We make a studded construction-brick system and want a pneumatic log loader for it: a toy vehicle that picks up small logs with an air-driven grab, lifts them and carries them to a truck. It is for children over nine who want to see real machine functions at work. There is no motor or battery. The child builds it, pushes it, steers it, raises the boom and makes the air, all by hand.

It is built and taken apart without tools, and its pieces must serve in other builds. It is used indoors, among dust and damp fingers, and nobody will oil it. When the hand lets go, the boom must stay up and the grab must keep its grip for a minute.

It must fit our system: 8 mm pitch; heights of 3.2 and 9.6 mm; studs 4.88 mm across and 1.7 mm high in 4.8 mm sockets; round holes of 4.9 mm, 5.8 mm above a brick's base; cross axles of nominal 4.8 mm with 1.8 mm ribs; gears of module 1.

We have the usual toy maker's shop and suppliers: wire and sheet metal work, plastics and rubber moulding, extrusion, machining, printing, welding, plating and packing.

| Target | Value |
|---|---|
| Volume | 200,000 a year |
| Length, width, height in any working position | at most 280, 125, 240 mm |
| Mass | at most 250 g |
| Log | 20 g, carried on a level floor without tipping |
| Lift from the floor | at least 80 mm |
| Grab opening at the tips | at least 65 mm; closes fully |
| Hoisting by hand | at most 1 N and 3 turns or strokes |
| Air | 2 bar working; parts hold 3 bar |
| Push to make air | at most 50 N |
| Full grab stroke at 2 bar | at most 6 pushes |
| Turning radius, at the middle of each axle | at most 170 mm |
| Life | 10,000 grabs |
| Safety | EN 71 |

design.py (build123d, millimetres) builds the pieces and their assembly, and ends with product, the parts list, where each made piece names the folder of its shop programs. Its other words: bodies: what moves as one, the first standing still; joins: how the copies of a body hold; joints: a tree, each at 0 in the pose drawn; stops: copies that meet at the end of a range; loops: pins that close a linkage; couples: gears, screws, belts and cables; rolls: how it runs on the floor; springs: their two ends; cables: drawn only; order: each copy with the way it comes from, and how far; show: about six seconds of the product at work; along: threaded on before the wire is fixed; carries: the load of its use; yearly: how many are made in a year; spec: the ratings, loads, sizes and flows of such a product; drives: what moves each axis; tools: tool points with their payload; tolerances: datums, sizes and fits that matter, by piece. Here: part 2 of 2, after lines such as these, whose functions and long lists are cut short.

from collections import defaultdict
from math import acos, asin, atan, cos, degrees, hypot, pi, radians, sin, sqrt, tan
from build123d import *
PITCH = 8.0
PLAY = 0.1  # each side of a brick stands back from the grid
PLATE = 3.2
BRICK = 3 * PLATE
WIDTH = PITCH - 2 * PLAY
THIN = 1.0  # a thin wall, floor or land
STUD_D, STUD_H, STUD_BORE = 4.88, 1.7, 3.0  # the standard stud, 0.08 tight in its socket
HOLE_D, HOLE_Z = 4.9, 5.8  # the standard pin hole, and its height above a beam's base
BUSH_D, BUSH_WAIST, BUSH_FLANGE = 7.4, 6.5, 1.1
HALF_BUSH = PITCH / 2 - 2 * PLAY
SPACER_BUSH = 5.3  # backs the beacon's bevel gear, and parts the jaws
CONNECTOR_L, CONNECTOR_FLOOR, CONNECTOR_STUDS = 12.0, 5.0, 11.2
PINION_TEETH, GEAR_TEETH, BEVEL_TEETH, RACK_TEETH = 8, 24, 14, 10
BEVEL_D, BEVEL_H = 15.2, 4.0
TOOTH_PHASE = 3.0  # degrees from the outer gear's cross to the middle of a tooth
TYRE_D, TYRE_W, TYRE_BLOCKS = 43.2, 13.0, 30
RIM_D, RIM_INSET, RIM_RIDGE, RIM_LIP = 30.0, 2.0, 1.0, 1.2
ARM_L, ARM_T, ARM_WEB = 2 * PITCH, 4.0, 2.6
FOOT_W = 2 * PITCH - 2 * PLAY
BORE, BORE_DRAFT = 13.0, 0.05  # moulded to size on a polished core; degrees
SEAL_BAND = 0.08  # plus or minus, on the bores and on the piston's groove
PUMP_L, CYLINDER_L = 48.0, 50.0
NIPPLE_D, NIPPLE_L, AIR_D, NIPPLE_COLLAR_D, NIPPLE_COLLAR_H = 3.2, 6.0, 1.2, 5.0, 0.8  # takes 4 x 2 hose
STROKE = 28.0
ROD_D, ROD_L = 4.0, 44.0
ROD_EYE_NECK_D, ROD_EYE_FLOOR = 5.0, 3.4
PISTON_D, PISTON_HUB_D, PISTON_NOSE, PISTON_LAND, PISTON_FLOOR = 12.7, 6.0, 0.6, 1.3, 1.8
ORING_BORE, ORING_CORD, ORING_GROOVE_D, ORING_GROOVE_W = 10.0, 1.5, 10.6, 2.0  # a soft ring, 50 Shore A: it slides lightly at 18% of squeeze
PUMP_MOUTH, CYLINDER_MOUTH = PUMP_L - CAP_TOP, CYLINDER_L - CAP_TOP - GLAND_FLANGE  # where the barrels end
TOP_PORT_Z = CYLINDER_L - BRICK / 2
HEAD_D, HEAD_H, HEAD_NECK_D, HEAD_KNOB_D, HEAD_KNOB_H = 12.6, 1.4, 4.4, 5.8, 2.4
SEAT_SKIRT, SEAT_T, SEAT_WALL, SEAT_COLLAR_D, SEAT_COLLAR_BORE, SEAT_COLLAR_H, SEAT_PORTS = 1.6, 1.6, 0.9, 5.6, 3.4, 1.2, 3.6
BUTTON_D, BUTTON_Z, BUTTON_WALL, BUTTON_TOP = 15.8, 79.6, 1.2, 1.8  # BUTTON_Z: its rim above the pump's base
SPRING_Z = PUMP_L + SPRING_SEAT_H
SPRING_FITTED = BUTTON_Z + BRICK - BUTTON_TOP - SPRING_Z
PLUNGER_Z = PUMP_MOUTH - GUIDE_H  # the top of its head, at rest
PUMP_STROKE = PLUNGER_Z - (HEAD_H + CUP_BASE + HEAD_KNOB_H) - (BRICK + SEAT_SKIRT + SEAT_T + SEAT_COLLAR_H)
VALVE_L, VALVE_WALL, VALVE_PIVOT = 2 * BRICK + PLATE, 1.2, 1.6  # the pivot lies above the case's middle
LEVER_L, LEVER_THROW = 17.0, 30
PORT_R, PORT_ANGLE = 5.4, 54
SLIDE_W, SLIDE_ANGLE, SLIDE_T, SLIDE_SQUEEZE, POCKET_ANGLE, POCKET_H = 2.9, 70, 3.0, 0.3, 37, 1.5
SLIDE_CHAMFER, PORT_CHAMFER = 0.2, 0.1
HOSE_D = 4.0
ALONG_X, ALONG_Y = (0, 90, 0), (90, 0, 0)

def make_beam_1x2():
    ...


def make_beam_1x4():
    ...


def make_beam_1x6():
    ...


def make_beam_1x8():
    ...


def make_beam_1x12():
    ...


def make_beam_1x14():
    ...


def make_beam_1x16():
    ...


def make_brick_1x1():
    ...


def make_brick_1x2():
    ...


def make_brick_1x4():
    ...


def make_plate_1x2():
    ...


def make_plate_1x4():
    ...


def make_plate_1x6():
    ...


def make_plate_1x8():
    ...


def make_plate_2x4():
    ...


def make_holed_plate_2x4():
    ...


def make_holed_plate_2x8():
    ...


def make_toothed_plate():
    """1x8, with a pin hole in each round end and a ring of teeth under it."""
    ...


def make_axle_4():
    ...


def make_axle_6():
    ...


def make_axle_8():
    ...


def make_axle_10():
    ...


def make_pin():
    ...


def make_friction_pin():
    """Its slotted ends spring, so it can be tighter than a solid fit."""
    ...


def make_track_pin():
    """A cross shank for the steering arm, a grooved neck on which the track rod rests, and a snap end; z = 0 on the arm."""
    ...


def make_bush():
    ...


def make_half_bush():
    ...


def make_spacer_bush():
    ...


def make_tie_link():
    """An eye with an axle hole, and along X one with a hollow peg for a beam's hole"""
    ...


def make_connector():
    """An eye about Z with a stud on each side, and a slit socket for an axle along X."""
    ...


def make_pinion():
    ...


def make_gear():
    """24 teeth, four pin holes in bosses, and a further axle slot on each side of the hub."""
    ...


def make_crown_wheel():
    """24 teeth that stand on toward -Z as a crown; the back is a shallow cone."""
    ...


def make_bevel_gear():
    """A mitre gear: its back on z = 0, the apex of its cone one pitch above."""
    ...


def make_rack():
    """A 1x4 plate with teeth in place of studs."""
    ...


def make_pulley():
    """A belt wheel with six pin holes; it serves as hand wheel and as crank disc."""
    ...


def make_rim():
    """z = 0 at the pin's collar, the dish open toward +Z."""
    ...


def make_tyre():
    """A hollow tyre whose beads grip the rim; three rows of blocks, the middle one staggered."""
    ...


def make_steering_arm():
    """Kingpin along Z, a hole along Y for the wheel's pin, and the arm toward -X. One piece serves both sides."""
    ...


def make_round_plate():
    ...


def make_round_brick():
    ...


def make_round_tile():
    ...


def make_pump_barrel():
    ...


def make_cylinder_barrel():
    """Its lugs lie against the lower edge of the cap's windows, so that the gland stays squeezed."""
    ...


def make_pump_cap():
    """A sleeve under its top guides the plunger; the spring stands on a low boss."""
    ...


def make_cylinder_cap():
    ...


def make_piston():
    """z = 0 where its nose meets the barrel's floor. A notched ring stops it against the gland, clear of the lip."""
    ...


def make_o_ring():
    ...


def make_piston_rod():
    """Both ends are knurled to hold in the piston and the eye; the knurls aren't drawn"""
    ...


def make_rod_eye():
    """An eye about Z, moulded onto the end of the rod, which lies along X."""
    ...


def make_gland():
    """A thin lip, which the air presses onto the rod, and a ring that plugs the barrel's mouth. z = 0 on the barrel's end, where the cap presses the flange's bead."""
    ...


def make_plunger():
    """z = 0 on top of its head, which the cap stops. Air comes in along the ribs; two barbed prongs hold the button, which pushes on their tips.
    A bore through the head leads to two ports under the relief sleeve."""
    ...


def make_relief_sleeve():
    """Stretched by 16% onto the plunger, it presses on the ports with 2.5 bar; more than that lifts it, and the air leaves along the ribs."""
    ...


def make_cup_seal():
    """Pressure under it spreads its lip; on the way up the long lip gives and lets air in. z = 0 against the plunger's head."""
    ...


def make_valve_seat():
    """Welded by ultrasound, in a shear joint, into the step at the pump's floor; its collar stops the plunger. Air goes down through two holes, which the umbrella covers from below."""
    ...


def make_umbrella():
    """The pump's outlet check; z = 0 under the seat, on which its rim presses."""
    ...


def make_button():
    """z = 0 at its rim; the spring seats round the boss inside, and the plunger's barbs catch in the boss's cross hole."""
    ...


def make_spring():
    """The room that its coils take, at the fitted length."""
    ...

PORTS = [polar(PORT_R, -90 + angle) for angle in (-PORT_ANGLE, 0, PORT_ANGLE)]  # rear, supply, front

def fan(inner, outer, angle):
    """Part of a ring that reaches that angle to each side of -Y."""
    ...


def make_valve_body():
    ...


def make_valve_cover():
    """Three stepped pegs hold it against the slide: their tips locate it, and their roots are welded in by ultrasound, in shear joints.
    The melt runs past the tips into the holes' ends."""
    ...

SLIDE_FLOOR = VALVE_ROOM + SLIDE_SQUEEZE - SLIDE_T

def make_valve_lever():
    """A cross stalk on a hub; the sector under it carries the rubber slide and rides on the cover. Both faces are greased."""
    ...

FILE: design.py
def make_valve_slide():
    """Centred, a ring at each end shuts the outer ports; thrown, its pocket joins the supply to one and the other lies open."""
    with BuildPart() as piece:
        extrude(fan(PORT_R - SLIDE_W / 2, PORT_R + SLIDE_W / 2, SLIDE_ANGLE), SLIDE_T)
        chamfer(piece.edges().group_by(Axis.Z)[-1], SLIDE_CHAMFER)
        with BuildSketch(Plane.XY.offset(SLIDE_T)):
            add(fan(PORT_R - AIR_D / 2, PORT_R + AIR_D / 2, POCKET_ANGLE))
            with Locations(PORTS[0], PORTS[-1]):
                Circle(AIR_D / 2 + PLAY)
        extrude(amount=-POCKET_H, mode=Mode.SUBTRACT)
    return piece.part


# ================================================================ layout: x from the front axle to the rear, y = 0 in the middle
AXLE_Z = TYRE_D / 2
RAIL_Z = AXLE_Z - HOLE_Z  # the base of the rails; all levels count from it in plates
RAIL_Y, UPRIGHT_Y, OUTER_Y = 1.5 * PITCH, 2.5 * PITCH, 3.5 * PITCH
TOWER_X, PUMP_X, KINGPIN_X, BEACON_X, TAIL_X = 2 * PITCH, 6 * PITCH, 9.5 * PITCH, 11 * PITCH, 12.5 * PITCH
TRACK_X, TIE_X = KINGPIN_X - ARM_L, KINGPIN_X + 1.5 * PITCH
STEERING_Z, DECK_HOLE_Z = AXLE_Z + 2 * BRICK, AXLE_Z + 4 * PITCH
LAY_Z, CRANK_Z, PIVOT_Z = AXLE_Z + 4 * PITCH, AXLE_Z + 6 * PITCH, AXLE_Z + 10 * PITCH
BOOM_L, CRANK_L, VALVE_AT = 14 * PITCH, 4 * PITCH, 2 * PITCH  # VALVE_AT: its rear pin from the boom's pivot
LINK_L = 8 * PITCH - 2 * PLAY + 2 * CONNECTOR_FLOOR
JAW_LINK, JAW_FINGER = 3 * PITCH, 4 * PITCH
JAW_SPREAD = SPACER_BUSH - HALF_BUSH  # each jaw stands so far outside the grid, so that the fingers cross even when the load cocks them
LINK_SKEW = degrees(asin(JAW_SPREAD / LINK_L))  # the links follow, within the play of their eyes
LINK_SPAN = sqrt(LINK_L**2 - JAW_SPREAD**2)
STAGE = GEAR_TEETH / PINION_TEETH
SIDES = NEAR, FAR = -1, 1

BOOM_ANGLE = 18.8  # above level
PAWL_ANGLE = 57.2  # below level: it lies on one tooth, and the next bears on its end face
GRAB_TILT = 3.2
EXTENSION = 6.8
STEER = 14.0
PLUNGER_SPIN = -40
WHEEL_SPINS = {"front": -19, "rear": 12}

# Ranges
BOOM_LOW = 5.5  # the fingers stand on the floor
BOOM_HIGH = degrees(acos(2 * HOLE_Z / CRANK_L))  # the crank lies against the boom
LOCK = degrees(asin((OUTER_Y - RAIL_Y - WIDTH / 2 - BUSH_D / 2) / ARM_L))  # an arm's eye meets the rail
PAWL_LIFT, PAWL_ROUND = 20.0, 296.0  # clear of the teeth; thrown right over, onto the gear's other side

ROD_Z = BRICK + PISTON_FLOOR + EXTENSION  # the rod's inner end above the cylinder's base
REACH = ROD_Z + ROD_L + ROD_EYE_FLOOR - HOLE_Z  # tip axle to jaw axle
JAW_ANGLE = degrees(asin((LINK_SPAN**2 - REACH**2 - JAW_LINK**2) / (2 * REACH * JAW_LINK)))
LINK_ANGLE = degrees(asin(JAW_LINK * cos(radians(JAW_ANGLE)) / LINK_SPAN))
TRACK_SHIFT = ARM_L * sin(radians(STEER))
STEERING_RATIO = 3.85  # beacon to kingpins: a 16 mm arm on a 4 mm pinion gives 4 straight ahead and 3.4 at full lock

# How each shaft's cross stands, so that the teeth mesh
CRANK_SPIN = 180 - BOOM_ANGLE
LAY_SPIN = 90 + STAGE * (270 - CRANK_SPIN - TOOTH_PHASE) + 180 / PINION_TEETH
HAND_SPIN = 270 + STAGE * (90 - LAY_SPIN) + 180 / PINION_TEETH
STEERING_SPIN = -STEERING_RATIO * STEER
BEACON_SPIN = 180 / BEVEL_TEETH + STEERING_SPIN

UP, DOWN, FORWARD, REARWARD, ACROSS = (0, 0, 1), (0, 0, -1), (-1, 0, 0), (1, 0, 0), (0, 1, 0)
CLEAR = 150  # a travel that takes any piece outside the vehicle


def level(plates):
    return RAIL_Z + plates * PLATE


def lengthwise(x, y, plates):
    return Pos(x, y, level(plates))


def crosswise(x, plates):
    return Pos(x, 0, level(plates)) * Rot(0, 0, 90)


def swung(x, y, z, angle, length):
    """A beam with its first hole at that point; angle turns its far end down from +X."""
    return Pos(x, y, z) * Rot(0, angle, 0) * Pos((length / 2 - 1) * PITCH, 0, -HOLE_Z)


def shaft(x, y, z, spin=0.0):
    """A round piece with its Z toward the near side."""
    return Pos(x, y, z) * Rot(*ALONG_Y) * Rot(0, 0, spin)


def point(frame, x=0.0, y=0.0, z=0.0):
    return [round(v, 3) for v in (frame * Pos(x, y, z)).position]


def heading(frame, way):
    return [round(v, 5) for v in (frame * Pos(*way)).position - frame.position]


def outside(side):
    return 0, side, 0


BOOM = Pos(TOWER_X, 0, PIVOT_Z) * Rot(0, BOOM_ANGLE, 0)  # the tip lies toward its -X
CRANK = Pos(TOWER_X, 0, CRANK_Z) * Rot(0, BOOM_ANGLE, 0)
GRAB = BOOM * Pos(-BOOM_L, 0, 0) * Rot(0, GRAB_TILT - BOOM_ANGLE, 0)
CYLINDER = GRAB * Pos(0, 0, HOLE_Z) * Rot(0, 180, 0)
PUMP = lengthwise(PUMP_X, 0, 10)
PLUNGER = PUMP * Rot(0, 0, PLUNGER_SPIN)
VALVE_STACK = BOOM * Pos(HOLE_Z - VALVE_AT, UPRIGHT_Y, 0) * Rot(0, -90, 0)
VALVE = VALVE_STACK * Pos(VALVE_PIVOT, 0, BRICK + VALVE_L / 2) * Plane(origin=(0, 0, 0), x_dir=UP, z_dir=ACROSS).location
STEERING = Pos(0, 0, STEERING_Z) * Rot(STEERING_SPIN, 0, 0) * Rot(*ALONG_X)  # its Z is the vehicle's x
BEACON = Pos(BEACON_X, 0, 0) * Rot(0, 0, BEACON_SPIN)
TRACK = Pos(KINGPIN_X - ARM_L * cos(radians(STEER)), -TRACK_SHIFT, level(4)) * Rot(0, 0, 90)
KINGPINS = {side: Pos(KINGPIN_X, side * OUTER_Y, AXLE_Z) * Rot(0, 0, STEER) for side in SIDES}
HUBS = {("front", side): Pos(0, side * OUTER_Y, AXLE_Z) for side in SIDES} | {("rear", side): KINGPINS[side] for side in SIDES}
GRAB_SIDES = {NEAR: GRAB, FAR: GRAB * Rot(0, 0, 180)}  # the front jaw is the rear one turned half round
JAWS = {side: frame * Pos(0, -JAW_SPREAD, -REACH) * Rot(0, JAW_ANGLE, 0) for side, frame in GRAB_SIDES.items()}
SIDE_NAME, JAW_NAME = {NEAR: "near", FAR: "far"}, {NEAR: "rear jaw", FAR: "front jaw"}

# ================================================================ the building steps
places, bodies, joins, order = defaultdict(list), defaultdict(list, frame=[]), [], []


def joined(copy, **how):
    joins.extend([copy, other, kind] for kind, others in how.items() for other in others)


def put(steps, piece, body, place, way=UP, world=False, **how):
    """Adds a copy that comes in from way (in its own axes, or the vehicle's), joined as how says."""
    places[piece].append(place)
    copy = f"{piece}-{len(places[piece])}"
    bodies[body].append(copy)
    joined(copy, **how)
    steps.append({"put": [copy], "from": list(way) if world else heading(place, way), "travel": CLEAR} if steps else {"put": [copy]})
    return copy


def mount(steps, name, group, way):
    steps += [{"group": name, "steps": group}, {"put": ["@" + name], "from": list(way), "travel": CLEAR}]


def peg(steps, piece, body, frame, side, into):
    """A pin pushed into a hole from that side."""
    return put(steps, piece, body, frame, outside(side), world=True, snap=[into])


# Chassis
front_floor = put(order, "Holed plate 2x8", "frame", crosswise(0, -1))
rails = {side: put(order, "Beam 1x14", "frame", lengthwise(6 * PITCH, side * RAIL_Y, 0), press=[front_floor]) for side in SIDES}
put(order, "Plate 2x4", "frame", crosswise(4 * PITCH, -1), DOWN, press=rails.values())
put(order, "Toothed plate", "frame", crosswise(KINGPIN_X, -1), DOWN, press=rails.values())
hub_beams = {side: put(order, "Beam 1x2", "frame", lengthwise(0, side * OUTER_Y, 0), press=[front_floor]) for side in SIDES}
nose = put(order, "Brick 1x2", "frame", crosswise(-PITCH / 2, 0), press=[front_floor])
front_plate = put(order, "Holed plate 2x8", "frame", crosswise(0, 3), press=[*rails.values(), *hub_beams.values(), nose])
tower_pins, upright_pins = {}, {}
for side in SIDES:
    packer = put(order, "Plate 1x2", "frame", lengthwise(TOWER_X, side * RAIL_Y, 3), press=[rails[side]])
    packer = put(order, "Plate 1x4", "frame", lengthwise(PITCH, side * RAIL_Y, 4), press=[front_plate, packer])
    cheek = put(order, "Beam 1x4", "frame", lengthwise(PITCH, side * RAIL_Y, 5), press=[packer])
    tower_pins[side] = [peg(order, "Friction pin", "frame", shaft(TOWER_X, side * 2 * PITCH, z), side, holder)
                        for z, holder in ((AXLE_Z, rails[side]), (AXLE_Z + 2 * PITCH, cheek))]
    upright_pins[side] = peg(order, "Friction pin", "frame", shaft(PUMP_X, side * 2 * PITCH, AXLE_Z), side, rails[side])
    peg(order, "Pin", "frame", HUBS["front", side] * shaft(0, side * PITCH / 2, 0, 60), side, hub_beams[side])

# Steering arms, track rod and rack
arms = {}
for side in SIDES:
    body = f"{SIDE_NAME[side]} steering arm"
    arms[side] = put(order, "Steering arm", body, KINGPINS[side])
    put(order, "Track rod pin", body, KINGPINS[side] * Pos(-ARM_L, 0, ARM_T / 2), press=[arms[side]])
    put(order, "Pin", body, KINGPINS[side] * shaft(0, side * PITCH / 2, 0, 60), heading(KINGPINS[side], outside(side)), world=True, snap=[arms[side]])
below = put(order, "Plate 2x4", "frame", crosswise(KINGPIN_X + PITCH / 2, 3), press=rails.values())
below = put(order, "Toothed plate", "frame", crosswise(KINGPIN_X, 4), press=[below])
axle_stack = put(order, "Plate 1x6", "frame", crosswise(KINGPIN_X, 5), press=[below])
track_rod = put(order, "Toothed plate", "track rod", TRACK)
rack = put(order, "Rack", "track rod", TRACK * Pos(0, 0, PLATE), press=[track_rod])

# The steering shaft is threaded through its three beams, which then go on as one
wall_xs = (PUMP_X - PITCH / 2, PUMP_X + PITCH / 2)
wall = [put(order, "Brick 1x4", "frame", crosswise(x, 3), press=rails.values()) for x in wall_xs]
group = []
steering_axle = put(group, "Axle 10", "steering shaft", STEERING * Pos(0, 0, PUMP_X))
steering_pinion = put(group, "Pinion", "steering shaft", STEERING * Pos(0, 0, TRACK_X), press=[steering_axle])
put(group, "Half bush", "steering shaft", STEERING * Pos(0, 0, KINGPIN_X - 0.75 * PITCH), press=[steering_axle])
cross_beam = put(group, "Beam 1x8", "frame", crosswise(KINGPIN_X, 6), REARWARD, world=True, press=[axle_stack])
shaft_bevel = put(group, "Bevel gear", "steering shaft", STEERING * Pos(0, 0, BEACON_X - PITCH), press=[steering_axle])
wall = [put(group, "Beam 1x4", "frame", crosswise(x, 6), FORWARD, world=True, press=[brick]) for x, brick in zip(wall_xs[::-1], wall[::-1])]
mount(order, "steering shaft", group, UP)
pump_plate = put(order, "Plate 2x4", "frame", crosswise(PUMP_X, 9), press=wall)

# Rear deck. The pump's thrust pushes the rear axle's stack up against the deck beams, which the uprights and two tie links hold down to the rails
deck_packer = put(order, "Plate 1x4", "frame", crosswise(KINGPIN_X, 9), press=[cross_beam])
deck_beams, ties, posts, group = {}, {}, {}, []
tail_plate = put(group, "Plate 1x8", "frame", crosswise(TAIL_X, 9))
put(group, "Grey brick 1x4", "frame", crosswise(TAIL_X, 10), press=[tail_plate])
for side in SIDES:
    put(order, "Beam 1x6", "frame", swung(PUMP_X, side * UPRIGHT_Y, AXLE_Z, -90, 6), outside(side), world=True, snap=[upright_pins[side]])
    fender = put(order, "Plate 2x4", "frame", lengthwise(10 * PITCH, side * 4 * PITCH, 9), press=[cross_beam])
    posts[side] = put(order, "Brick 1x1", "frame", lengthwise(KINGPIN_X, side * RAIL_Y, 10), press=[deck_packer])
    inner, upright = [], Plane((TIE_X, side * UPRIGHT_Y, AXLE_Z), x_dir=UP, z_dir=outside(side)).location
    deck_beams[side] = put(inner, "Beam 1x8", "frame", lengthwise(9 * PITCH, side * OUTER_Y, 10), press=[fender, tail_plate])
    ties[side] = put(inner, "Tie link", "frame", upright, DOWN, press=[deck_beams[side]])
    mount(group, f"{SIDE_NAME[side]} deck beam", inner, UP)
mount(order, "deck", group, UP)
put(order, "Axle 6", "frame", shaft(TIE_X, 0, AXLE_Z), press=ties.values())
group = []
deck_tie = put(group, "Plate 1x6", "frame", crosswise(TRACK_X, 13))
for side in SIDES:
    below = put(group, "Brick 1x2", "frame", lengthwise(8 * PITCH, side * RAIL_Y, 10), DOWN, press=[deck_tie])
    put(group, "Plate 1x2", "frame", lengthwise(9 * PITCH, side * RAIL_Y, 13), press=[below, posts[side]])
mount(order, "deck bricks", group, UP)

# Pump
group, inner = [], []
pump_barrel = put(group, "Pump barrel", "frame", PUMP, press=[pump_plate])
seat = put(inner, "Check valve seat", "frame", PUMP * Pos(0, 0, BRICK), weld=[pump_barrel])
put(inner, "Umbrella valve", "frame", PUMP * Pos(0, 0, BRICK + SEAT_SKIRT), DOWN, snap=[seat])
mount(group, "check valve", inner, UP)
inner = []
plunger = put(inner, "Plunger", "plunger", PLUNGER * Pos(0, 0, PLUNGER_Z))
put(inner, "Cup seal", "plunger", PUMP * Pos(0, 0, PLUNGER_Z - HEAD_H), DOWN, snap=[plunger])
put(inner, "Relief sleeve", "plunger", PUMP * Pos(0, 0, PLUNGER_Z + PLAY), snap=[plunger])
mount(group, "plunger", inner, UP)
pump_cap = put(group, "Pump cap", "frame", PUMP * Pos(0, 0, PUMP_L - BRICK), snap=[pump_barrel])
spring = put(group, "Pump spring", "frame", PUMP * Pos(0, 0, SPRING_Z))
put(group, "Pump button", "plunger", PLUNGER * Pos(0, 0, BUTTON_Z), snap=[plunger])
mount(order, "pump", group, UP)

# A cross axle locks deck, uprights and the pump's foot together
deck_axle = put(order, "Axle 10", "deck axle", shaft(PUMP_X, 0, DECK_HOLE_Z, 45))
for side in SIDES:
    put(order, "Bush", "deck axle", shaft(PUMP_X, side * 4.5 * PITCH, DECK_HOLE_Z, 45), outside(side), world=True, press=[deck_axle])

# Beacon
group = []
deck_plate = put(group, "Holed plate 2x8", "frame", crosswise(BEACON_X, 13), press=deck_beams.values())
put(group, "Holed plate 2x4", "frame", crosswise(BEACON_X, 12), DOWN, press=[deck_plate])
beacon_axle = put(group, "Axle 4", "beacon", BEACON * Pos(0, 0, STEERING_Z + BEVEL_H + 2 * PITCH - PLAY))
put(group, "Spacer bush", "beacon", BEACON * Pos(0, 0, STEERING_Z + PITCH + SPACER_BUSH / 2), DOWN, press=[beacon_axle])  # takes the gear's thrust
beacon_bevel = put(group, "Bevel gear", "beacon", BEACON * Pos(0, 0, STEERING_Z + PITCH) * Rot(180, 0, 0), press=[beacon_axle])
put(group, "Half bush", "beacon", BEACON * Pos(0, 0, level(14) + STUD_H + PITCH / 4), press=[beacon_axle])
lamp = BEACON * Pos(0, 0, level(14) + STUD_H + PITCH / 2)
below = put(group, "Round plate", "beacon", lamp, press=[beacon_axle])
below = put(group, "Round brick", "beacon", lamp * Pos(0, 0, PLATE), press=[below])
put(group, "Round tile", "beacon", lamp * Pos(0, 0, PLATE + BRICK), press=[below])
mount(order, "beacon", group, UP)

# Far side of the tower
group = []
far_tower = put(group, "Beam 1x12", "frame", swung(TOWER_X, UPRIGHT_Y, AXLE_Z, -90, 12), snap=tower_pins[FAR])
tower_plate = put(group, "Holed plate 2x4", "frame", swung(TOWER_X, 2 * PITCH, LAY_Z, -90, 4) * Pos(0, 0, BRICK), press=[far_tower])
put(group, "Beam 1x4", "frame", swung(TOWER_X, RAIL_Y, LAY_Z, -90, 4), DOWN, press=[tower_plate])
mount(order, "far tower", group, outside(FAR))

# Lay shaft and hand wheel
crown = put(order, "Crown wheel", "lay shaft", shaft(TOWER_X, PITCH / 2, LAY_Z, LAY_SPIN), UP, world=True)
lay_axle = put(order, "Axle 8", "lay shaft", shaft(TOWER_X, 0, LAY_Z, LAY_SPIN), press=[crown])
put(order, "Bush", "lay shaft", shaft(TOWER_X, -RAIL_Y, LAY_Z, LAY_SPIN), press=[lay_axle])
hand_axle = put(order, "Axle 4", "hand wheel", shaft(TOWER_X, 2 * PITCH, CRANK_Z, HAND_SPIN), DOWN)
put(order, "Pulley", "hand wheel", shaft(TOWER_X, 3.25 * PITCH, CRANK_Z, HAND_SPIN), DOWN, press=[hand_axle])
hand_pinion = put(order, "Pinion", "hand wheel", shaft(TOWER_X, PITCH / 2, CRANK_Z, HAND_SPIN), press=[hand_axle])

# Near side of the tower, with the crank
group = []
put(group, "Beam 1x12", "frame", swung(TOWER_X, -UPRIGHT_Y, AXLE_Z, -90, 12), snap=tower_pins[NEAR])
crank_axle = put(group, "Axle 4", "crank", shaft(TOWER_X, -2 * PITCH, CRANK_Z, CRANK_SPIN))
gear = put(group, "Gear", "crank", shaft(TOWER_X, -OUTER_Y, CRANK_Z, CRANK_SPIN + 90), press=[crank_axle])
inner = []
crank_beam = put(inner, "Beam 1x6", "crank", CRANK * swung(0, -RAIL_Y, 0, 180, 6))
driver = peg(inner, "Friction pin", "crank", CRANK * shaft(-PITCH, -PITCH, 0), FAR, crank_beam)
peg(inner, "Pin", "crank", CRANK * shaft(-CRANK_L, -2 * PITCH, 0, -35), NEAR, crank_beam)
put(inner, "Pulley", "crank", shaft(TOWER_X, -0.75 * PITCH, CRANK_Z, CRANK_SPIN), DOWN, press=[driver, crank_axle])
mount(group, "crank", inner, outside(FAR))
mount(order, "near tower", group, outside(NEAR))
lay_pinion = put(order, "Pinion", "lay shaft", shaft(TOWER_X, -OUTER_Y, LAY_Z, LAY_SPIN), press=[lay_axle])

# Valve, between two 1x2 beams
valve_group, inner = [], []
valve_body = put(valve_group, "Valve body", "boom", VALVE)
thrown = VALVE * Rot(0, 0, -LEVER_THROW)
lever = put(inner, "Valve lever", "valve lever", thrown)
slide = put(inner, "Valve slide", "valve lever", thrown * Pos(0, 0, SLIDE_FLOOR))
mount(valve_group, "valve lever", inner, outside(NEAR))
put(valve_group, "Valve cover", "boom", VALVE, DOWN, weld=[valve_body])
valve_beams = [put(valve_group, "Beam 1x2", "boom", VALVE_STACK * Pos(0, 0, z), way, press=[valve_body]) for z, way in ((0, DOWN), (BRICK + VALVE_L, UP))]

# Boom
group = []
boom_beams = {NEAR: put(group, "Beam 1x16", "boom", BOOM * swung(-BOOM_L, -RAIL_Y, 0, 0, 16))}
boom_ties = [put(group, "Plate 1x4", "boom", BOOM * Pos(-3.5 * PITCH, 0, -HOLE_Z - PLATE) * Rot(0, 0, 90), DOWN, press=[boom_beams[NEAR]])]
boom_beams[FAR] = put(group, "Beam 1x16", "boom", BOOM * swung(-BOOM_L, RAIL_Y, 0, 0, 16), press=boom_ties)
put(group, "Plate 1x4", "boom", BOOM * Pos(-3.5 * PITCH, 0, BRICK - HOLE_Z) * Rot(0, 0, 90), press=boom_beams.values())
peg(group, "Pin", "boom", BOOM * shaft(-CRANK_L, -2 * PITCH, 0, 55), NEAR, boom_beams[NEAR])
for along, holder in zip((VALVE_AT, VALVE_AT + BRICK + VALVE_L), valve_beams):
    joined(holder, snap=[peg(group, "Friction pin", "boom", BOOM * shaft(-along, 2 * PITCH, 0), FAR, boom_beams[FAR])])
mount(group, "valve", valve_group, outside(FAR))
mount(order, "boom", group, heading(BOOM, (-1, 0, 1)))
pivot_axle = put(order, "Axle 10", "pivot axle", shaft(TOWER_X, 0, PIVOT_Z, 30))
put(order, "Bush", "pivot axle", shaft(TOWER_X, OUTER_Y, PIVOT_Z, 30), DOWN, press=[pivot_axle])
pawl = put(order, "Pawl beam 1x4", "pawl", swung(TOWER_X, -OUTER_Y, PIVOT_Z, PAWL_ANGLE, 4), outside(NEAR), world=True)
put(order, "Bush", "pivot axle", shaft(TOWER_X, -4.5 * PITCH, PIVOT_Z, 30), press=[pivot_axle])
put(order, "Beam 1x6", "lift link", swung(*point(CRANK, -CRANK_L, -UPRIGHT_Y), -90, 6), outside(NEAR), world=True)

# Cylinder. Cap and gland go onto the rod from the piston's end, the way the lip points
grab_group, inner = [], []
cylinder_barrel = put(grab_group, "Cylinder barrel", "cylinder", CYLINDER)
piston_place = CYLINDER * Pos(0, 0, BRICK + EXTENSION)
rod = put(inner, "Piston rod", "rod", CYLINDER * Pos(0, 0, ROD_Z))
put(inner, "Rod eye", "rod", GRAB * shaft(0, 0, -REACH, 90), (-1, 0, 0), overmould=[rod])
put(inner, "Cylinder cap", "cylinder", CYLINDER * Pos(0, 0, CYLINDER_L - BRICK), DOWN, snap=[cylinder_barrel])
gland = put(inner, "Gland seal", "cylinder", CYLINDER * Pos(0, 0, CYLINDER_MOUTH), DOWN)
piston = put(inner, "Piston", "rod", piston_place, DOWN, press=[rod])
put(inner, "Piston O-ring", "rod", piston_place * Pos(0, 0, PISTON_NOSE + PISTON_LAND + ORING_GROOVE_W / 2), DOWN)
mount(grab_group, "piston", inner, heading(CYLINDER, UP))

# Jaws: an arm, and pinned inside it a stack that ends in the finger
jaw_axle = put(grab_group, "Axle 6", "rod", GRAB * shaft(0, 0, -REACH, 45))
fingers = {}
for side in SIDES:
    body, jaw, group, inner = JAW_NAME[side], JAWS[side], [], []
    put(grab_group, "Spacer bush", "rod", GRAB_SIDES[side] * shaft(0, -PLAY - (PITCH + SPACER_BUSH) / 2, -REACH, 45), press=[jaw_axle])
    arm = put(group, "Jaw arm 1x6", body, jaw * swung(0, -RAIL_Y, 0, 0, 6))
    pins = [peg(group, "Friction pin", body, jaw * shaft(along, -PITCH, 0), -side, arm) for along in (JAW_FINGER - 2 * PITCH, JAW_FINGER)]
    peg(group, "Pin", body, jaw * shaft(JAW_LINK, -2 * PITCH, 0, -20), side, arm)
    stack = jaw * swung(JAW_FINGER - 2 * PITCH, -PITCH / 2, 0, 90, 2)
    below = put(inner, "Beam 1x2", body, stack, snap=pins[:1])
    for z in (BRICK, BRICK + PLATE):
        below = put(inner, "Plate 1x2", body, stack * Pos(0, 0, z), press=[below])
    fingers[side] = put(inner, "Jaw finger 1x6", body, jaw * swung(JAW_FINGER, -PITCH / 2, 0, 90, 6), press=[below], snap=pins[1:])
    mount(group, f"{body} finger", inner, outside(-side))
    mount(grab_group, body, group, outside(side))
    put(grab_group, "Bush", "rod", GRAB_SIDES[side] * shaft(0, -UPRIGHT_Y - JAW_SPREAD, -REACH, 45), press=[jaw_axle])
mount(order, "grab", grab_group, FORWARD)

# The tip axle carries the cylinder and a link to each jaw
tip_axle = put(order, "Axle 8", "cylinder", GRAB * shaft(0, 0, 0, 20))
for side in SIDES:
    body, group = f"{SIDE_NAME[side]} link", []
    link = GRAB_SIDES[side] * shaft(0, -UPRIGHT_Y, 0, LINK_ANGLE - 90) * Rot(0, -LINK_SKEW, 0)  # its X runs down to the jaw
    stay = put(group, "Axle 8", body, link * Pos(LINK_L / 2, 0, 0) * Rot(*ALONG_X))
    put(group, "Connector", body, link, (-1, 0, 0), press=[stay])
    put(group, "Connector", body, link * Pos(LINK_L, 0, 0) * Rot(0, 0, 180), (-1, 0, 0), press=[stay])
    mount(order, body, group, outside(side))
    put(order, "Bush", "cylinder", GRAB * shaft(0, side * OUTER_Y, 0, 20), outside(side), world=True, press=[tip_axle])

# Wheels
tyres = {}
for (end, side), hub in HUBS.items():
    body, group = f"{SIDE_NAME[side]} {end} wheel", []
    place = hub * Pos(0, side * PITCH / 2, 0) * Rot(-side * 90, 0, 0) * Rot(0, 0, WHEEL_SPINS[end])
    rim = put(group, "Rim", body, place)
    tyres[body] = put(group, "Tyre", body, place * Pos(0, 0, RIM_INSET + TYRE_W / 2), press=[rim])
    mount(order, body, group, heading(place, UP))

if __name__ == "__main__":
    beam_1x4, beam_1x6, brick_1x4 = make_beam_1x4(), make_beam_1x6(), make_brick_1x4()

    def copies(name, piece):
        return [place * piece for place in places[name]]

    assembly = Compound(children=[
        *copies("Beam 1x2", make_beam_1x2()),  # Beam 1x2
        *copies("Beam 1x4", beam_1x4),  # Beam 1x4
        *copies("Pawl beam 1x4", beam_1x4),  # Pawl beam 1x4
        *copies("Beam 1x6", beam_1x6),  # Beam 1x6
        *copies("Jaw arm 1x6", beam_1x6),  # Jaw arm 1x6
        *copies("Jaw finger 1x6", beam_1x6),  # Jaw finger 1x6
        *copies("Beam 1x8", make_beam_1x8()),  # Beam 1x8
        *copies("Beam 1x12", make_beam_1x12()),  # Beam 1x12
        *copies("Beam 1x14", make_beam_1x14()),  # Beam 1x14
        *copies("Beam 1x16", make_beam_1x16()),  # Beam 1x16
        *copies("Brick 1x1", make_brick_1x1()),  # Brick 1x1
        *copies("Brick 1x2", make_brick_1x2()),  # Brick 1x2
        *copies("Brick 1x4", brick_1x4),  # Brick 1x4
        *copies("Grey brick 1x4", brick_1x4),  # Grey brick 1x4
        *copies("Plate 1x2", make_plate_1x2()),  # Plate 1x2
        *copies("Plate 1x4", make_plate_1x4()),  # Plate 1x4
        *copies("Plate 1x6", make_plate_1x6()),  # Plate 1x6
        *copies("Plate 1x8", make_plate_1x8()),  # Plate 1x8
        *copies("Plate 2x4", make_plate_2x4()),  # Plate 2x4
        *copies("Holed plate 2x4", make_holed_plate_2x4()),  # Holed plate 2x4
        *copies("Holed plate 2x8", make_holed_plate_2x8()),  # Holed plate 2x8
        *copies("Toothed plate", make_toothed_plate()),  # Toothed plate
        *copies("Axle 4", make_axle_4()),  # Axle 4
        *copies("Axle 6", make_axle_6()),  # Axle 6
        *copies("Axle 8", make_axle_8()),  # Axle 8
        *copies("Axle 10", make_axle_10()),  # Axle 10
        *copies("Pin", make_pin()),  # Pin
        *copies("Friction pin", make_friction_pin()),  # Friction pin
        *copies("Track rod pin", make_track_pin()),  # Track rod pin
        *copies("Bush", make_bush()),  # Bush
        *copies("Half bush", make_half_bush()),  # Half bush
        *copies("Spacer bush", make_spacer_bush()),  # Spacer bush
        *copies("Tie link", make_tie_link()),  # Tie link
        *copies("Connector", make_connector()),  # Connector
        *copies("Pinion", make_pinion()),  # Pinion
        *copies("Gear", make_gear()),  # Gear
        *copies("Crown wheel", make_crown_wheel()),  # Crown wheel
        *copies("Bevel gear", make_bevel_gear()),  # Bevel gear
        *copies("Rack", make_rack()),  # Rack
        *copies("Pulley", make_pulley()),  # Pulley
        *copies("Rim", make_rim()),  # Rim
        *copies("Tyre", make_tyre()),  # Tyre
        *copies("Steering arm", make_steering_arm()),  # Steering arm
        *copies("Round plate", make_round_plate()),  # Round plate
        *copies("Round brick", make_round_brick()),  # Round brick
        *copies("Round tile", make_round_tile()),  # Round tile
        *copies("Pump barrel", make_pump_barrel()),  # Pump barrel
        *copies("Pump cap", make_pump_cap()),  # Pump cap
        *copies("Plunger", make_plunger()),  # Plunger
        *copies("Cup seal", make_cup_seal()),  # Cup seal
        *copies("Relief sleeve", make_relief_sleeve()),  # Relief sleeve
        *copies("Check valve seat", make_valve_seat()),  # Check valve seat
        *copies("Umbrella valve", make_umbrella()),  # Umbrella valve
        *copies("Pump button", make_button()),  # Pump button
        *copies("Pump spring", make_spring()),  # Pump spring
        *copies("Cylinder barrel", make_cylinder_barrel()),  # Cylinder barrel
        *copies("Cylinder cap", make_cylinder_cap()),  # Cylinder cap
        *copies("Piston", make_piston()),  # Piston
        *copies("Piston O-ring", make_o_ring()),  # Piston O-ring
        *copies("Piston rod", make_piston_rod()),  # Piston rod
        *copies("Gland seal", make_gland()),  # Gland seal
        *copies("Rod eye", make_rod_eye()),  # Rod eye
        *copies("Valve body", make_valve_body()),  # Valve body
        *copies("Valve cover", make_valve_cover()),  # Valve cover
        *copies("Valve lever", make_valve_lever()),  # Valve lever
        *copies("Valve slide", make_valve_slide()),  # Valve slide
    ])

# ================================================================ the product
RED, GREY, BLACK, YELLOW, WHITE = "#c4281c plastic", "#a9aeb0 plastic", "#17181c plastic", "#f2c414 plastic", "#f4f1e6 plastic"
ACETAL, NITRILE = "acetal (POM)", "rubber NBR"  # the moulded seals are 70 Shore A
BAR, MOST_BAR, PAYLOAD = 2.0, 3.0, 0.02  # working and highest pressure; kg
SEAL_DRAG, THUMB = 5, 50  # N: of the cylinder's greased seals under pressure; on the pump's button at the highest pressure
DIP, HOIST = -9, 2 * 360 / GEAR_TEETH

def made(folder, finish, material="ABS", **more):
    return {"folder": folder, "material": material, "finish": finish, **more}


def hinge(name, on, moves, at, axis=ACROSS, **more):
    return {"name": name, "type": "hinge", "on": on, "moves": moves, "at": at, "axis": list(axis), **more}


def hose(finish, *way):
    """way: (body, frame, x, y, z) from nipple to nipple; the hose runs smoothly through the points."""
    spots = [Vector(point(frame, *xyz)) for _, frame, *xyz in way]
    runs = [(b - a).normalized() for a, b in zip(spots, spots[1:])]
    ways = [runs[0], runs[0], *((a + b).normalized() for a, b in zip(runs[1:], runs[2:-1])), runs[-1], runs[-1]]
    return {"d": HOSE_D, "finish": finish, "through": [[step[0], list(spot), [round(v, 4) for v in run]] for step, spot, run in zip(way, spots, ways)]}


def at_valve(port):
    """Along a nipple of the valve, from its root to its tip."""
    return [("boom", VALVE, *PORTS[port], WIDTH / 2 + z) for z in (THIN, NIPPLE_L)]


def in_nipple(port):
    return point(VALVE, *PORTS[port], WIDTH / 2 + NIPPLE_L - THIN)


def at_barrel(body, frame, z):
    return [(body, frame, -FOOT_W / 2 - x, 0, z) for x in (THIN, NIPPLE_L)]


def on_boom(*spots):
    """Each spot: how far from the pivot toward the tip, y, and how high over the line of holes."""
    return [("boom", BOOM, -along, y, up) for along, y, up in spots]


# The hoses' ways, in bends of about three diameters' radius or more
SUPPLY_RISE = (24, -0.5, 58.5), (21, -1.5, 73), (25.5, -1, 88), (24, -2, 101)  # in the vehicle's axes
SUPPLY_LOOP = (2, -4, 6), (12.5, -5.5, 2), (19, -1.5, -10), (19.5, 9, -22.5), (17.5, 25, -31.5), (21, 41.5, -26), (27.5, 43.5, -11.5)
OPENING_WAY = ((29.5, 44, 2), (15, 46, 5), (4.5, 36, 8), (3, 21.5, 10), (4.5, 7, 8.5), (14.5, -2, 4), (28, -3, -0.5), (40.5, -2, -5), (54, -1, -8),
               (68.5, -0.5, -6), (81.5, 0, 0.5))
GRIPPING_WAY = (29, 44.5, -4.5), (37, 51.5, -15), (46, 46, -25), (52.5, 34, -29.5), (57, 21, -30.5), (62.5, 9, -32), (73.5, 1.5, -34)

REAR_PORT, SUPPLY_PORT, FRONT_PORT = range(3)
boom_range = [BOOM_LOW - BOOM_ANGLE, BOOM_HIGH - BOOM_ANGLE]
beacon_range = [STEERING_RATIO * (STEER - LOCK), STEERING_RATIO * (STEER + LOCK)]
tool_point = point(JAWS[NEAR], JAW_FINGER - HOLE_Z, -PITCH / 2, -4.5 * PITCH)
pull, most_pull = (round(bar / 10 * pi * (BORE**2 - ROD_D**2) / 4) - SEAL_DRAG for bar in (BAR, MOST_BAR))  # N: the grab grips on the rod's side

product = {
    "name": "Pneumatic log loader, a construction toy",
    "yearly": 200000,
    "pieces": {  # the grey pins are slotted springs of 0.8 mm wall: their lips close to enter a hole, and spring out behind it
        "Beam 1x2": made("beam_1x2", RED),
        "Beam 1x4": made("beam_1x4", RED),
        "Pawl beam 1x4": made("beam_1x4", RED),
        "Beam 1x6": made("beam_1x6", RED),
        "Jaw arm 1x6": made("beam_1x6", RED),
        "Jaw finger 1x6": made("beam_1x6", RED),
        "Beam 1x8": made("beam_1x8", RED),
        "Beam 1x12": made("beam_1x12", RED),
        "Beam 1x14": made("beam_1x14", RED),
        "Beam 1x16": made("beam_1x16", RED),
        "Brick 1x1": made("brick_1x1", RED),
        "Brick 1x2": made("brick_1x2", RED),
        "Brick 1x4": made("brick_1x4", RED),
        "Grey brick 1x4": made("brick_1x4", GREY),
        "Plate 1x2": made("plate_1x2", RED),
        "Plate 1x4": made("plate_1x4", RED),
        "Plate 1x6": made("plate_1x6", RED),
        "Plate 1x8": made("plate_1x8", RED),
        "Plate 2x4": made("plate_2x4", RED),
        "Holed plate 2x4": made("holed_plate_2x4", RED),
        "Holed plate 2x8": made("holed_plate_2x8", RED),
        "Toothed plate": made("toothed_plate", GREY),
        "Axle 4": made("axle_4", BLACK, ACETAL),
        "Axle 6": made("axle_6", BLACK, ACETAL),
        "Axle 8": made("axle_8", BLACK, ACETAL),
        "Axle 10": made("axle_10", BLACK, ACETAL),
        "Pin": made("pin", GREY, ACETAL, flexible=True),
        "Friction pin": made("friction_pin", BLACK, ACETAL),
        "Track rod pin": made("track_pin", GREY, ACETAL, flexible=True),
        "Bush": made("bush", GREY),
        "Half bush": made("half_bush", GREY),
        "Spacer bush": made("spacer_bush", GREY),
        "Tie link": made("tie_link", RED),
        "Connector": made("connector", GREY),
        "Pinion": made("pinion", GREY, ACETAL),
        "Gear": made("gear", GREY, ACETAL),
        "Crown wheel": made("crown_wheel", GREY, ACETAL),
        "Bevel gear": made("bevel_gear", GREY, ACETAL),
        "Rack": made("rack", GREY),
        "Pulley": made("pulley", GREY),
        "Rim": made("rim", WHITE),
        "Tyre": made("tyre", "black rubber", "rubber NR"),
        "Steering arm": made("steering_arm", GREY),
        "Round plate": made("round_plate", RED),
        "Round brick": made("round_brick", "#f5d90a clear", "PC"),
        "Round tile": made("round_tile", RED),
        "Pump barrel": made("pump_barrel", YELLOW),
        "Pump cap": made("pump_cap", YELLOW),
        "Plunger": made("plunger", BLACK, ACETAL),
        "Cup seal": made("cup_seal", "black rubber", NITRILE),
        "Relief sleeve": made("relief_sleeve", "black rubber", NITRILE),
        "Check valve seat": made("valve_seat", YELLOW),
        "Umbrella valve": made("umbrella", "black rubber", NITRILE),
        "Pump button": made("button", BLACK),
        "Pump spring": made("spring", "steel", "spring steel"),
        "Cylinder barrel": made("cylinder_barrel", YELLOW),
        "Cylinder cap": made("cylinder_cap", YELLOW),
        "Piston": made("piston", BLACK, ACETAL),
        "Piston O-ring": {"bought": "ORING 10x1.5", "material": NITRILE},
        "Piston rod": made("piston_rod", "stainless steel", "stainless steel 304"),
        "Gland seal": made("gland", "black rubber", NITRILE),
        "Rod eye": made("rod_eye", BLACK),
        "Valve body": made("valve_body", GREY),
        "Valve cover": made("valve_cover", GREY),
        "Valve lever": made("valve_lever", BLACK, ACETAL),
        "Valve slide": made("valve_slide", "black rubber", NITRILE),
    },
    "bodies": dict(bodies),
    # snap: the pins' lips are ramped, and come out with a pull of about 20 N; cup, sleeve and umbrella are stretched into place
    # press: only the piston is pressed for good; studs, pegs, cross holes, the crank's pin and the stretched tyres grip so that a hand can part them
    "joins": joins,
    "joints": [
        *[hinge(f"{SIDE_NAME[side]} kingpin", "frame", f"{SIDE_NAME[side]} steering arm", point(KINGPINS[side]), UP) for side in SIDES],
        hinge("track rod", "near steering arm", "track rod", point(KINGPINS[NEAR], -ARM_L, 0, PITCH), UP),
        hinge("steering shaft", "frame", "steering shaft", point(STEERING, z=PUMP_X), REARWARD),
        hinge("beacon", "frame", "beacon", point(BEACON, z=level(13)), UP, range=beacon_range),
        *[hinge(f"{SIDE_NAME[side]} {end} wheel", "frame" if end == "front" else f"{SIDE_NAME[side]} steering arm", f"{SIDE_NAME[side]} {end} wheel",
                point(hub, y=side * PITCH), heading(hub, ACROSS))
          for (end, side), hub in HUBS.items()],
        # Near the top the stiff hoses, or else the lift link, hold the grab forward of plumb.
        # after: a finger lifts the pawl only for lowering, and the teeth lift it for hoisting
        hinge("hand wheel", "frame", "hand wheel", point(CRANK, y=2 * PITCH), range=[STAGE**2 * v for v in boom_range],
              after={"pawl": -PAWL_LIFT}),
        hinge("lay shaft", "frame", "lay shaft", [TOWER_X, 0, LAY_Z]),
        hinge("crank", "frame", "crank", point(CRANK, y=-UPRIGHT_Y), holds_by=[pawl, gear]),
        hinge("lift link", "crank", "lift link", point(CRANK, -CRANK_L, -UPRIGHT_Y)),
        hinge("boom", "frame", "boom", point(BOOM)),
        hinge("pivot axle", "frame", "pivot axle", point(BOOM)),
        hinge("deck axle", "frame", "deck axle", [PUMP_X, 0, DECK_HOLE_Z]),
        hinge("pawl", "frame", "pawl", point(BOOM, y=-OUTER_Y), range=[-PAWL_ROUND, 0], holds_by="hand"),
        hinge("grab swing", "boom", "cylinder", point(GRAB), slack=True),
        {"name": "cylinder", "type": "slide", "on": "cylinder", "moves": "rod", "at": point(piston_place), "axis": heading(CYLINDER, UP),
         "range": [-EXTENSION, STROKE - EXTENSION]},
        *[hinge(JAW_NAME[side], "rod", JAW_NAME[side], point(JAWS[side], y=-RAIL_Y)) for side in SIDES],
        *[hinge(f"{SIDE_NAME[side]} link", "cylinder", f"{SIDE_NAME[side]} link", point(GRAB, y=side * UPRIGHT_Y)) for side in SIDES],
        hinge("valve", "boom", "valve lever", point(VALVE), range=[0, 2 * LEVER_THROW], holds_by=[slide, valve_body]),
        {"name": "pump", "type": "slide", "on": "frame", "moves": "plunger", "at": point(PUMP, z=PLUNGER_Z), "axis": list(DOWN), "range": [0, PUMP_STROKE]},
    ],
    "loops": [
        {"between": ["track rod", "far steering arm"], "at": point(KINGPINS[FAR], -ARM_L, 0, PITCH), "axis": list(UP)},
        {"between": ["lift link", "boom"], "at": point(BOOM, -CRANK_L, -UPRIGHT_Y), "axis": list(ACROSS)},
        *[{"between": [f"{SIDE_NAME[side]} link", JAW_NAME[side]], "at": point(JAWS[side], JAW_LINK, -UPRIGHT_Y), "axis": list(ACROSS)} for side in SIDES],
    ],
    "couples": [
        {"follows": "lay shaft", "drive": "hand wheel", "ratio": -1 / STAGE, "between": [crown, hand_pinion]},
        {"follows": "crank", "drive": "lay shaft", "ratio": -1 / STAGE, "between": [gear, lay_pinion]},
        {"follows": "steering shaft", "drive": "beacon", "ratio": 1, "between": [shaft_bevel, beacon_bevel]},
        {"follows": "near kingpin", "drive": "steering shaft", "ratio": -1 / STEERING_RATIO, "between": [rack, steering_pinion]},
    ],
    "stops": [  # the set has no clutch: hoisting takes 0.6 N on the hand wheel's rim, and the crank's axle bears about 3 N there at the stop
        {"joint": "hand wheel", "at": STAGE**2 * boom_range[1], "between": [crank_beam, boom_beams[NEAR]]},
        *[{"joint": "beacon", "at": end, "between": [arms[side], rails[side]]} for side, end in zip((FAR, NEAR), beacon_range)],
        *[{"joint": "pawl", "at": end, "between": [pawl, gear]} for end in (-PAWL_ROUND, 0)],
        {"joint": "cylinder", "at": -EXTENSION, "between": [piston, cylinder_barrel]},
        {"joint": "cylinder", "at": STROKE - EXTENSION, "between": [piston, gland]},
        *[{"joint": "valve", "at": end, "between": [lever, valve_body]} for end in (0, 2 * LEVER_THROW)],
        {"joint": "pump", "at": 0, "between": [plunger, pump_cap]},
        {"joint": "pump", "at": PUMP_STROKE, "between": [plunger, seat]},
    ],
    "springs": [{"copy": spring, "from": ["frame", point(PUMP, z=SPRING_Z)], "to": ["plunger", point(PUMP, z=SPRING_Z + SPRING_FITTED)]}],
    "rolls": {"along": list(FORWARD), "wheels": [[body, tyre] for body, tyre in tyres.items()]},
    "drives": [{"joint": "cylinder", "by": [cylinder_barrel, piston], "rated": pull, "peak": most_pull, "speed": STROKE}],
    "tools": [{"on": fingers[NEAR], "at": tool_point, "payload_kg": PAYLOAD}],
    # There are no electrics. The supply is air at 2 bar from the hand pump, 3.3 cm3 a stroke; the seals are greased.
    # The pump's relief sleeve lifts at 2.5 bar, and keeps the pressure under the 3 bar that the silicone hoses, 4 x 2, pushed 5 mm over the nipples, hold.
    # grey hose: pump to the valve's middle port; black hoses: front port to the cylinder's foot (opens), rear port to its cap (grips).
    "cables": [
        hose("#b4b8b8 rubber", *at_barrel("frame", PUMP, HOLE_Z), *[("frame", Pos(), *spot) for spot in SUPPLY_RISE], *on_boom(*SUPPLY_LOOP),
             *at_valve(SUPPLY_PORT)[::-1]),
        hose("black rubber", *at_valve(FRONT_PORT), *on_boom(*OPENING_WAY), *at_barrel("cylinder", CYLINDER, HOLE_Z)[::-1]),
        hose("black rubber", *at_valve(REAR_PORT), *on_boom(*GRIPPING_WAY), *at_barrel("cylinder", CYLINDER, TOP_PORT_Z)[::-1]),
    ],
    "tolerances": {  # the faces that the seals run on and lie in
        **{name: {"features": [{"at": [0, BORE / 2, PUMP_L / 2], "size": [-SEAL_BAND, SEAL_BAND], "ra": 0.2}]} for name in ("Pump barrel", "Cylinder barrel")},
        "Piston": {"features": [{"at": [0, ORING_GROOVE_D / 2, PISTON_NOSE + PISTON_LAND + ORING_GROOVE_W / 2], "size": [-SEAL_BAND, SEAL_BAND]}]},
    },
    "order": order,
    "show": [
        {"move": {"roll": 40, "beacon": STEERING_RATIO * STEER, "valve": 2 * LEVER_THROW}, "seconds": 0.7},
        {"move": {"pump": PUMP_STROKE, "cylinder": STROKE / 2, "pawl": -PAWL_LIFT}, "seconds": 0.7},
        {"move": {"pump": 0, "hand wheel": STAGE**2 * DIP, "grab swing": -DIP, "valve": 0}, "seconds": 0.8},
        {"move": {"pump": PUMP_STROKE, "cylinder": -2}, "seconds": 0.8},
        {"move": {"pump": 0, "valve": LEVER_THROW}, "seconds": 0.4},
        {"move": {"hand wheel": STAGE**2 * HOIST, "grab swing": -HOIST}, "seconds": 1.5},
        {"move": {"pawl": 0}, "seconds": 0.2},
        {"move": {"roll": -10, "beacon": STEERING_RATIO * (STEER + 25)}, "seconds": 1.0},
    ],
    "carries": [{"on": list(fingers.values()), "newtons": 9.81 * PAYLOAD}],
    "spec": {
        "grams": 200,
        "size": [236, None, 145],
        "use": "toy",
        "work": [
            {"drive": "hand wheel", "by": "finger", "out": "boom", "travel": 63, "newtons": 70},
            {"drive": "cylinder", "by": "fluid", "out": "rear jaw", "travel": 79, "newtons": 120, "rated": pull},
            {"drive": "beacon", "by": "finger", "out": "near kingpin", "travel": 63, "newtons": 20},
        ],
        "loads": [*[{"in": copy, "bar": MOST_BAR} for copy in (pump_barrel, cylinder_barrel)],
                  {"on": pump_barrel, "newtons": THUMB, "way": list(DOWN), "at": point(PUMP, z=BRICK)}],
        "flows": [{"of": "air", "bar": BAR, "in": in_nipple(SUPPLY_PORT), "out": in_nipple(port), "open": {"valve": throw},
                   "shut": {"valve": LEVER_THROW}, "bore": 1.0}
                  for port, throw in ((REAR_PORT, 0), (FRONT_PORT, 2 * LEVER_THROW))],
    },
}
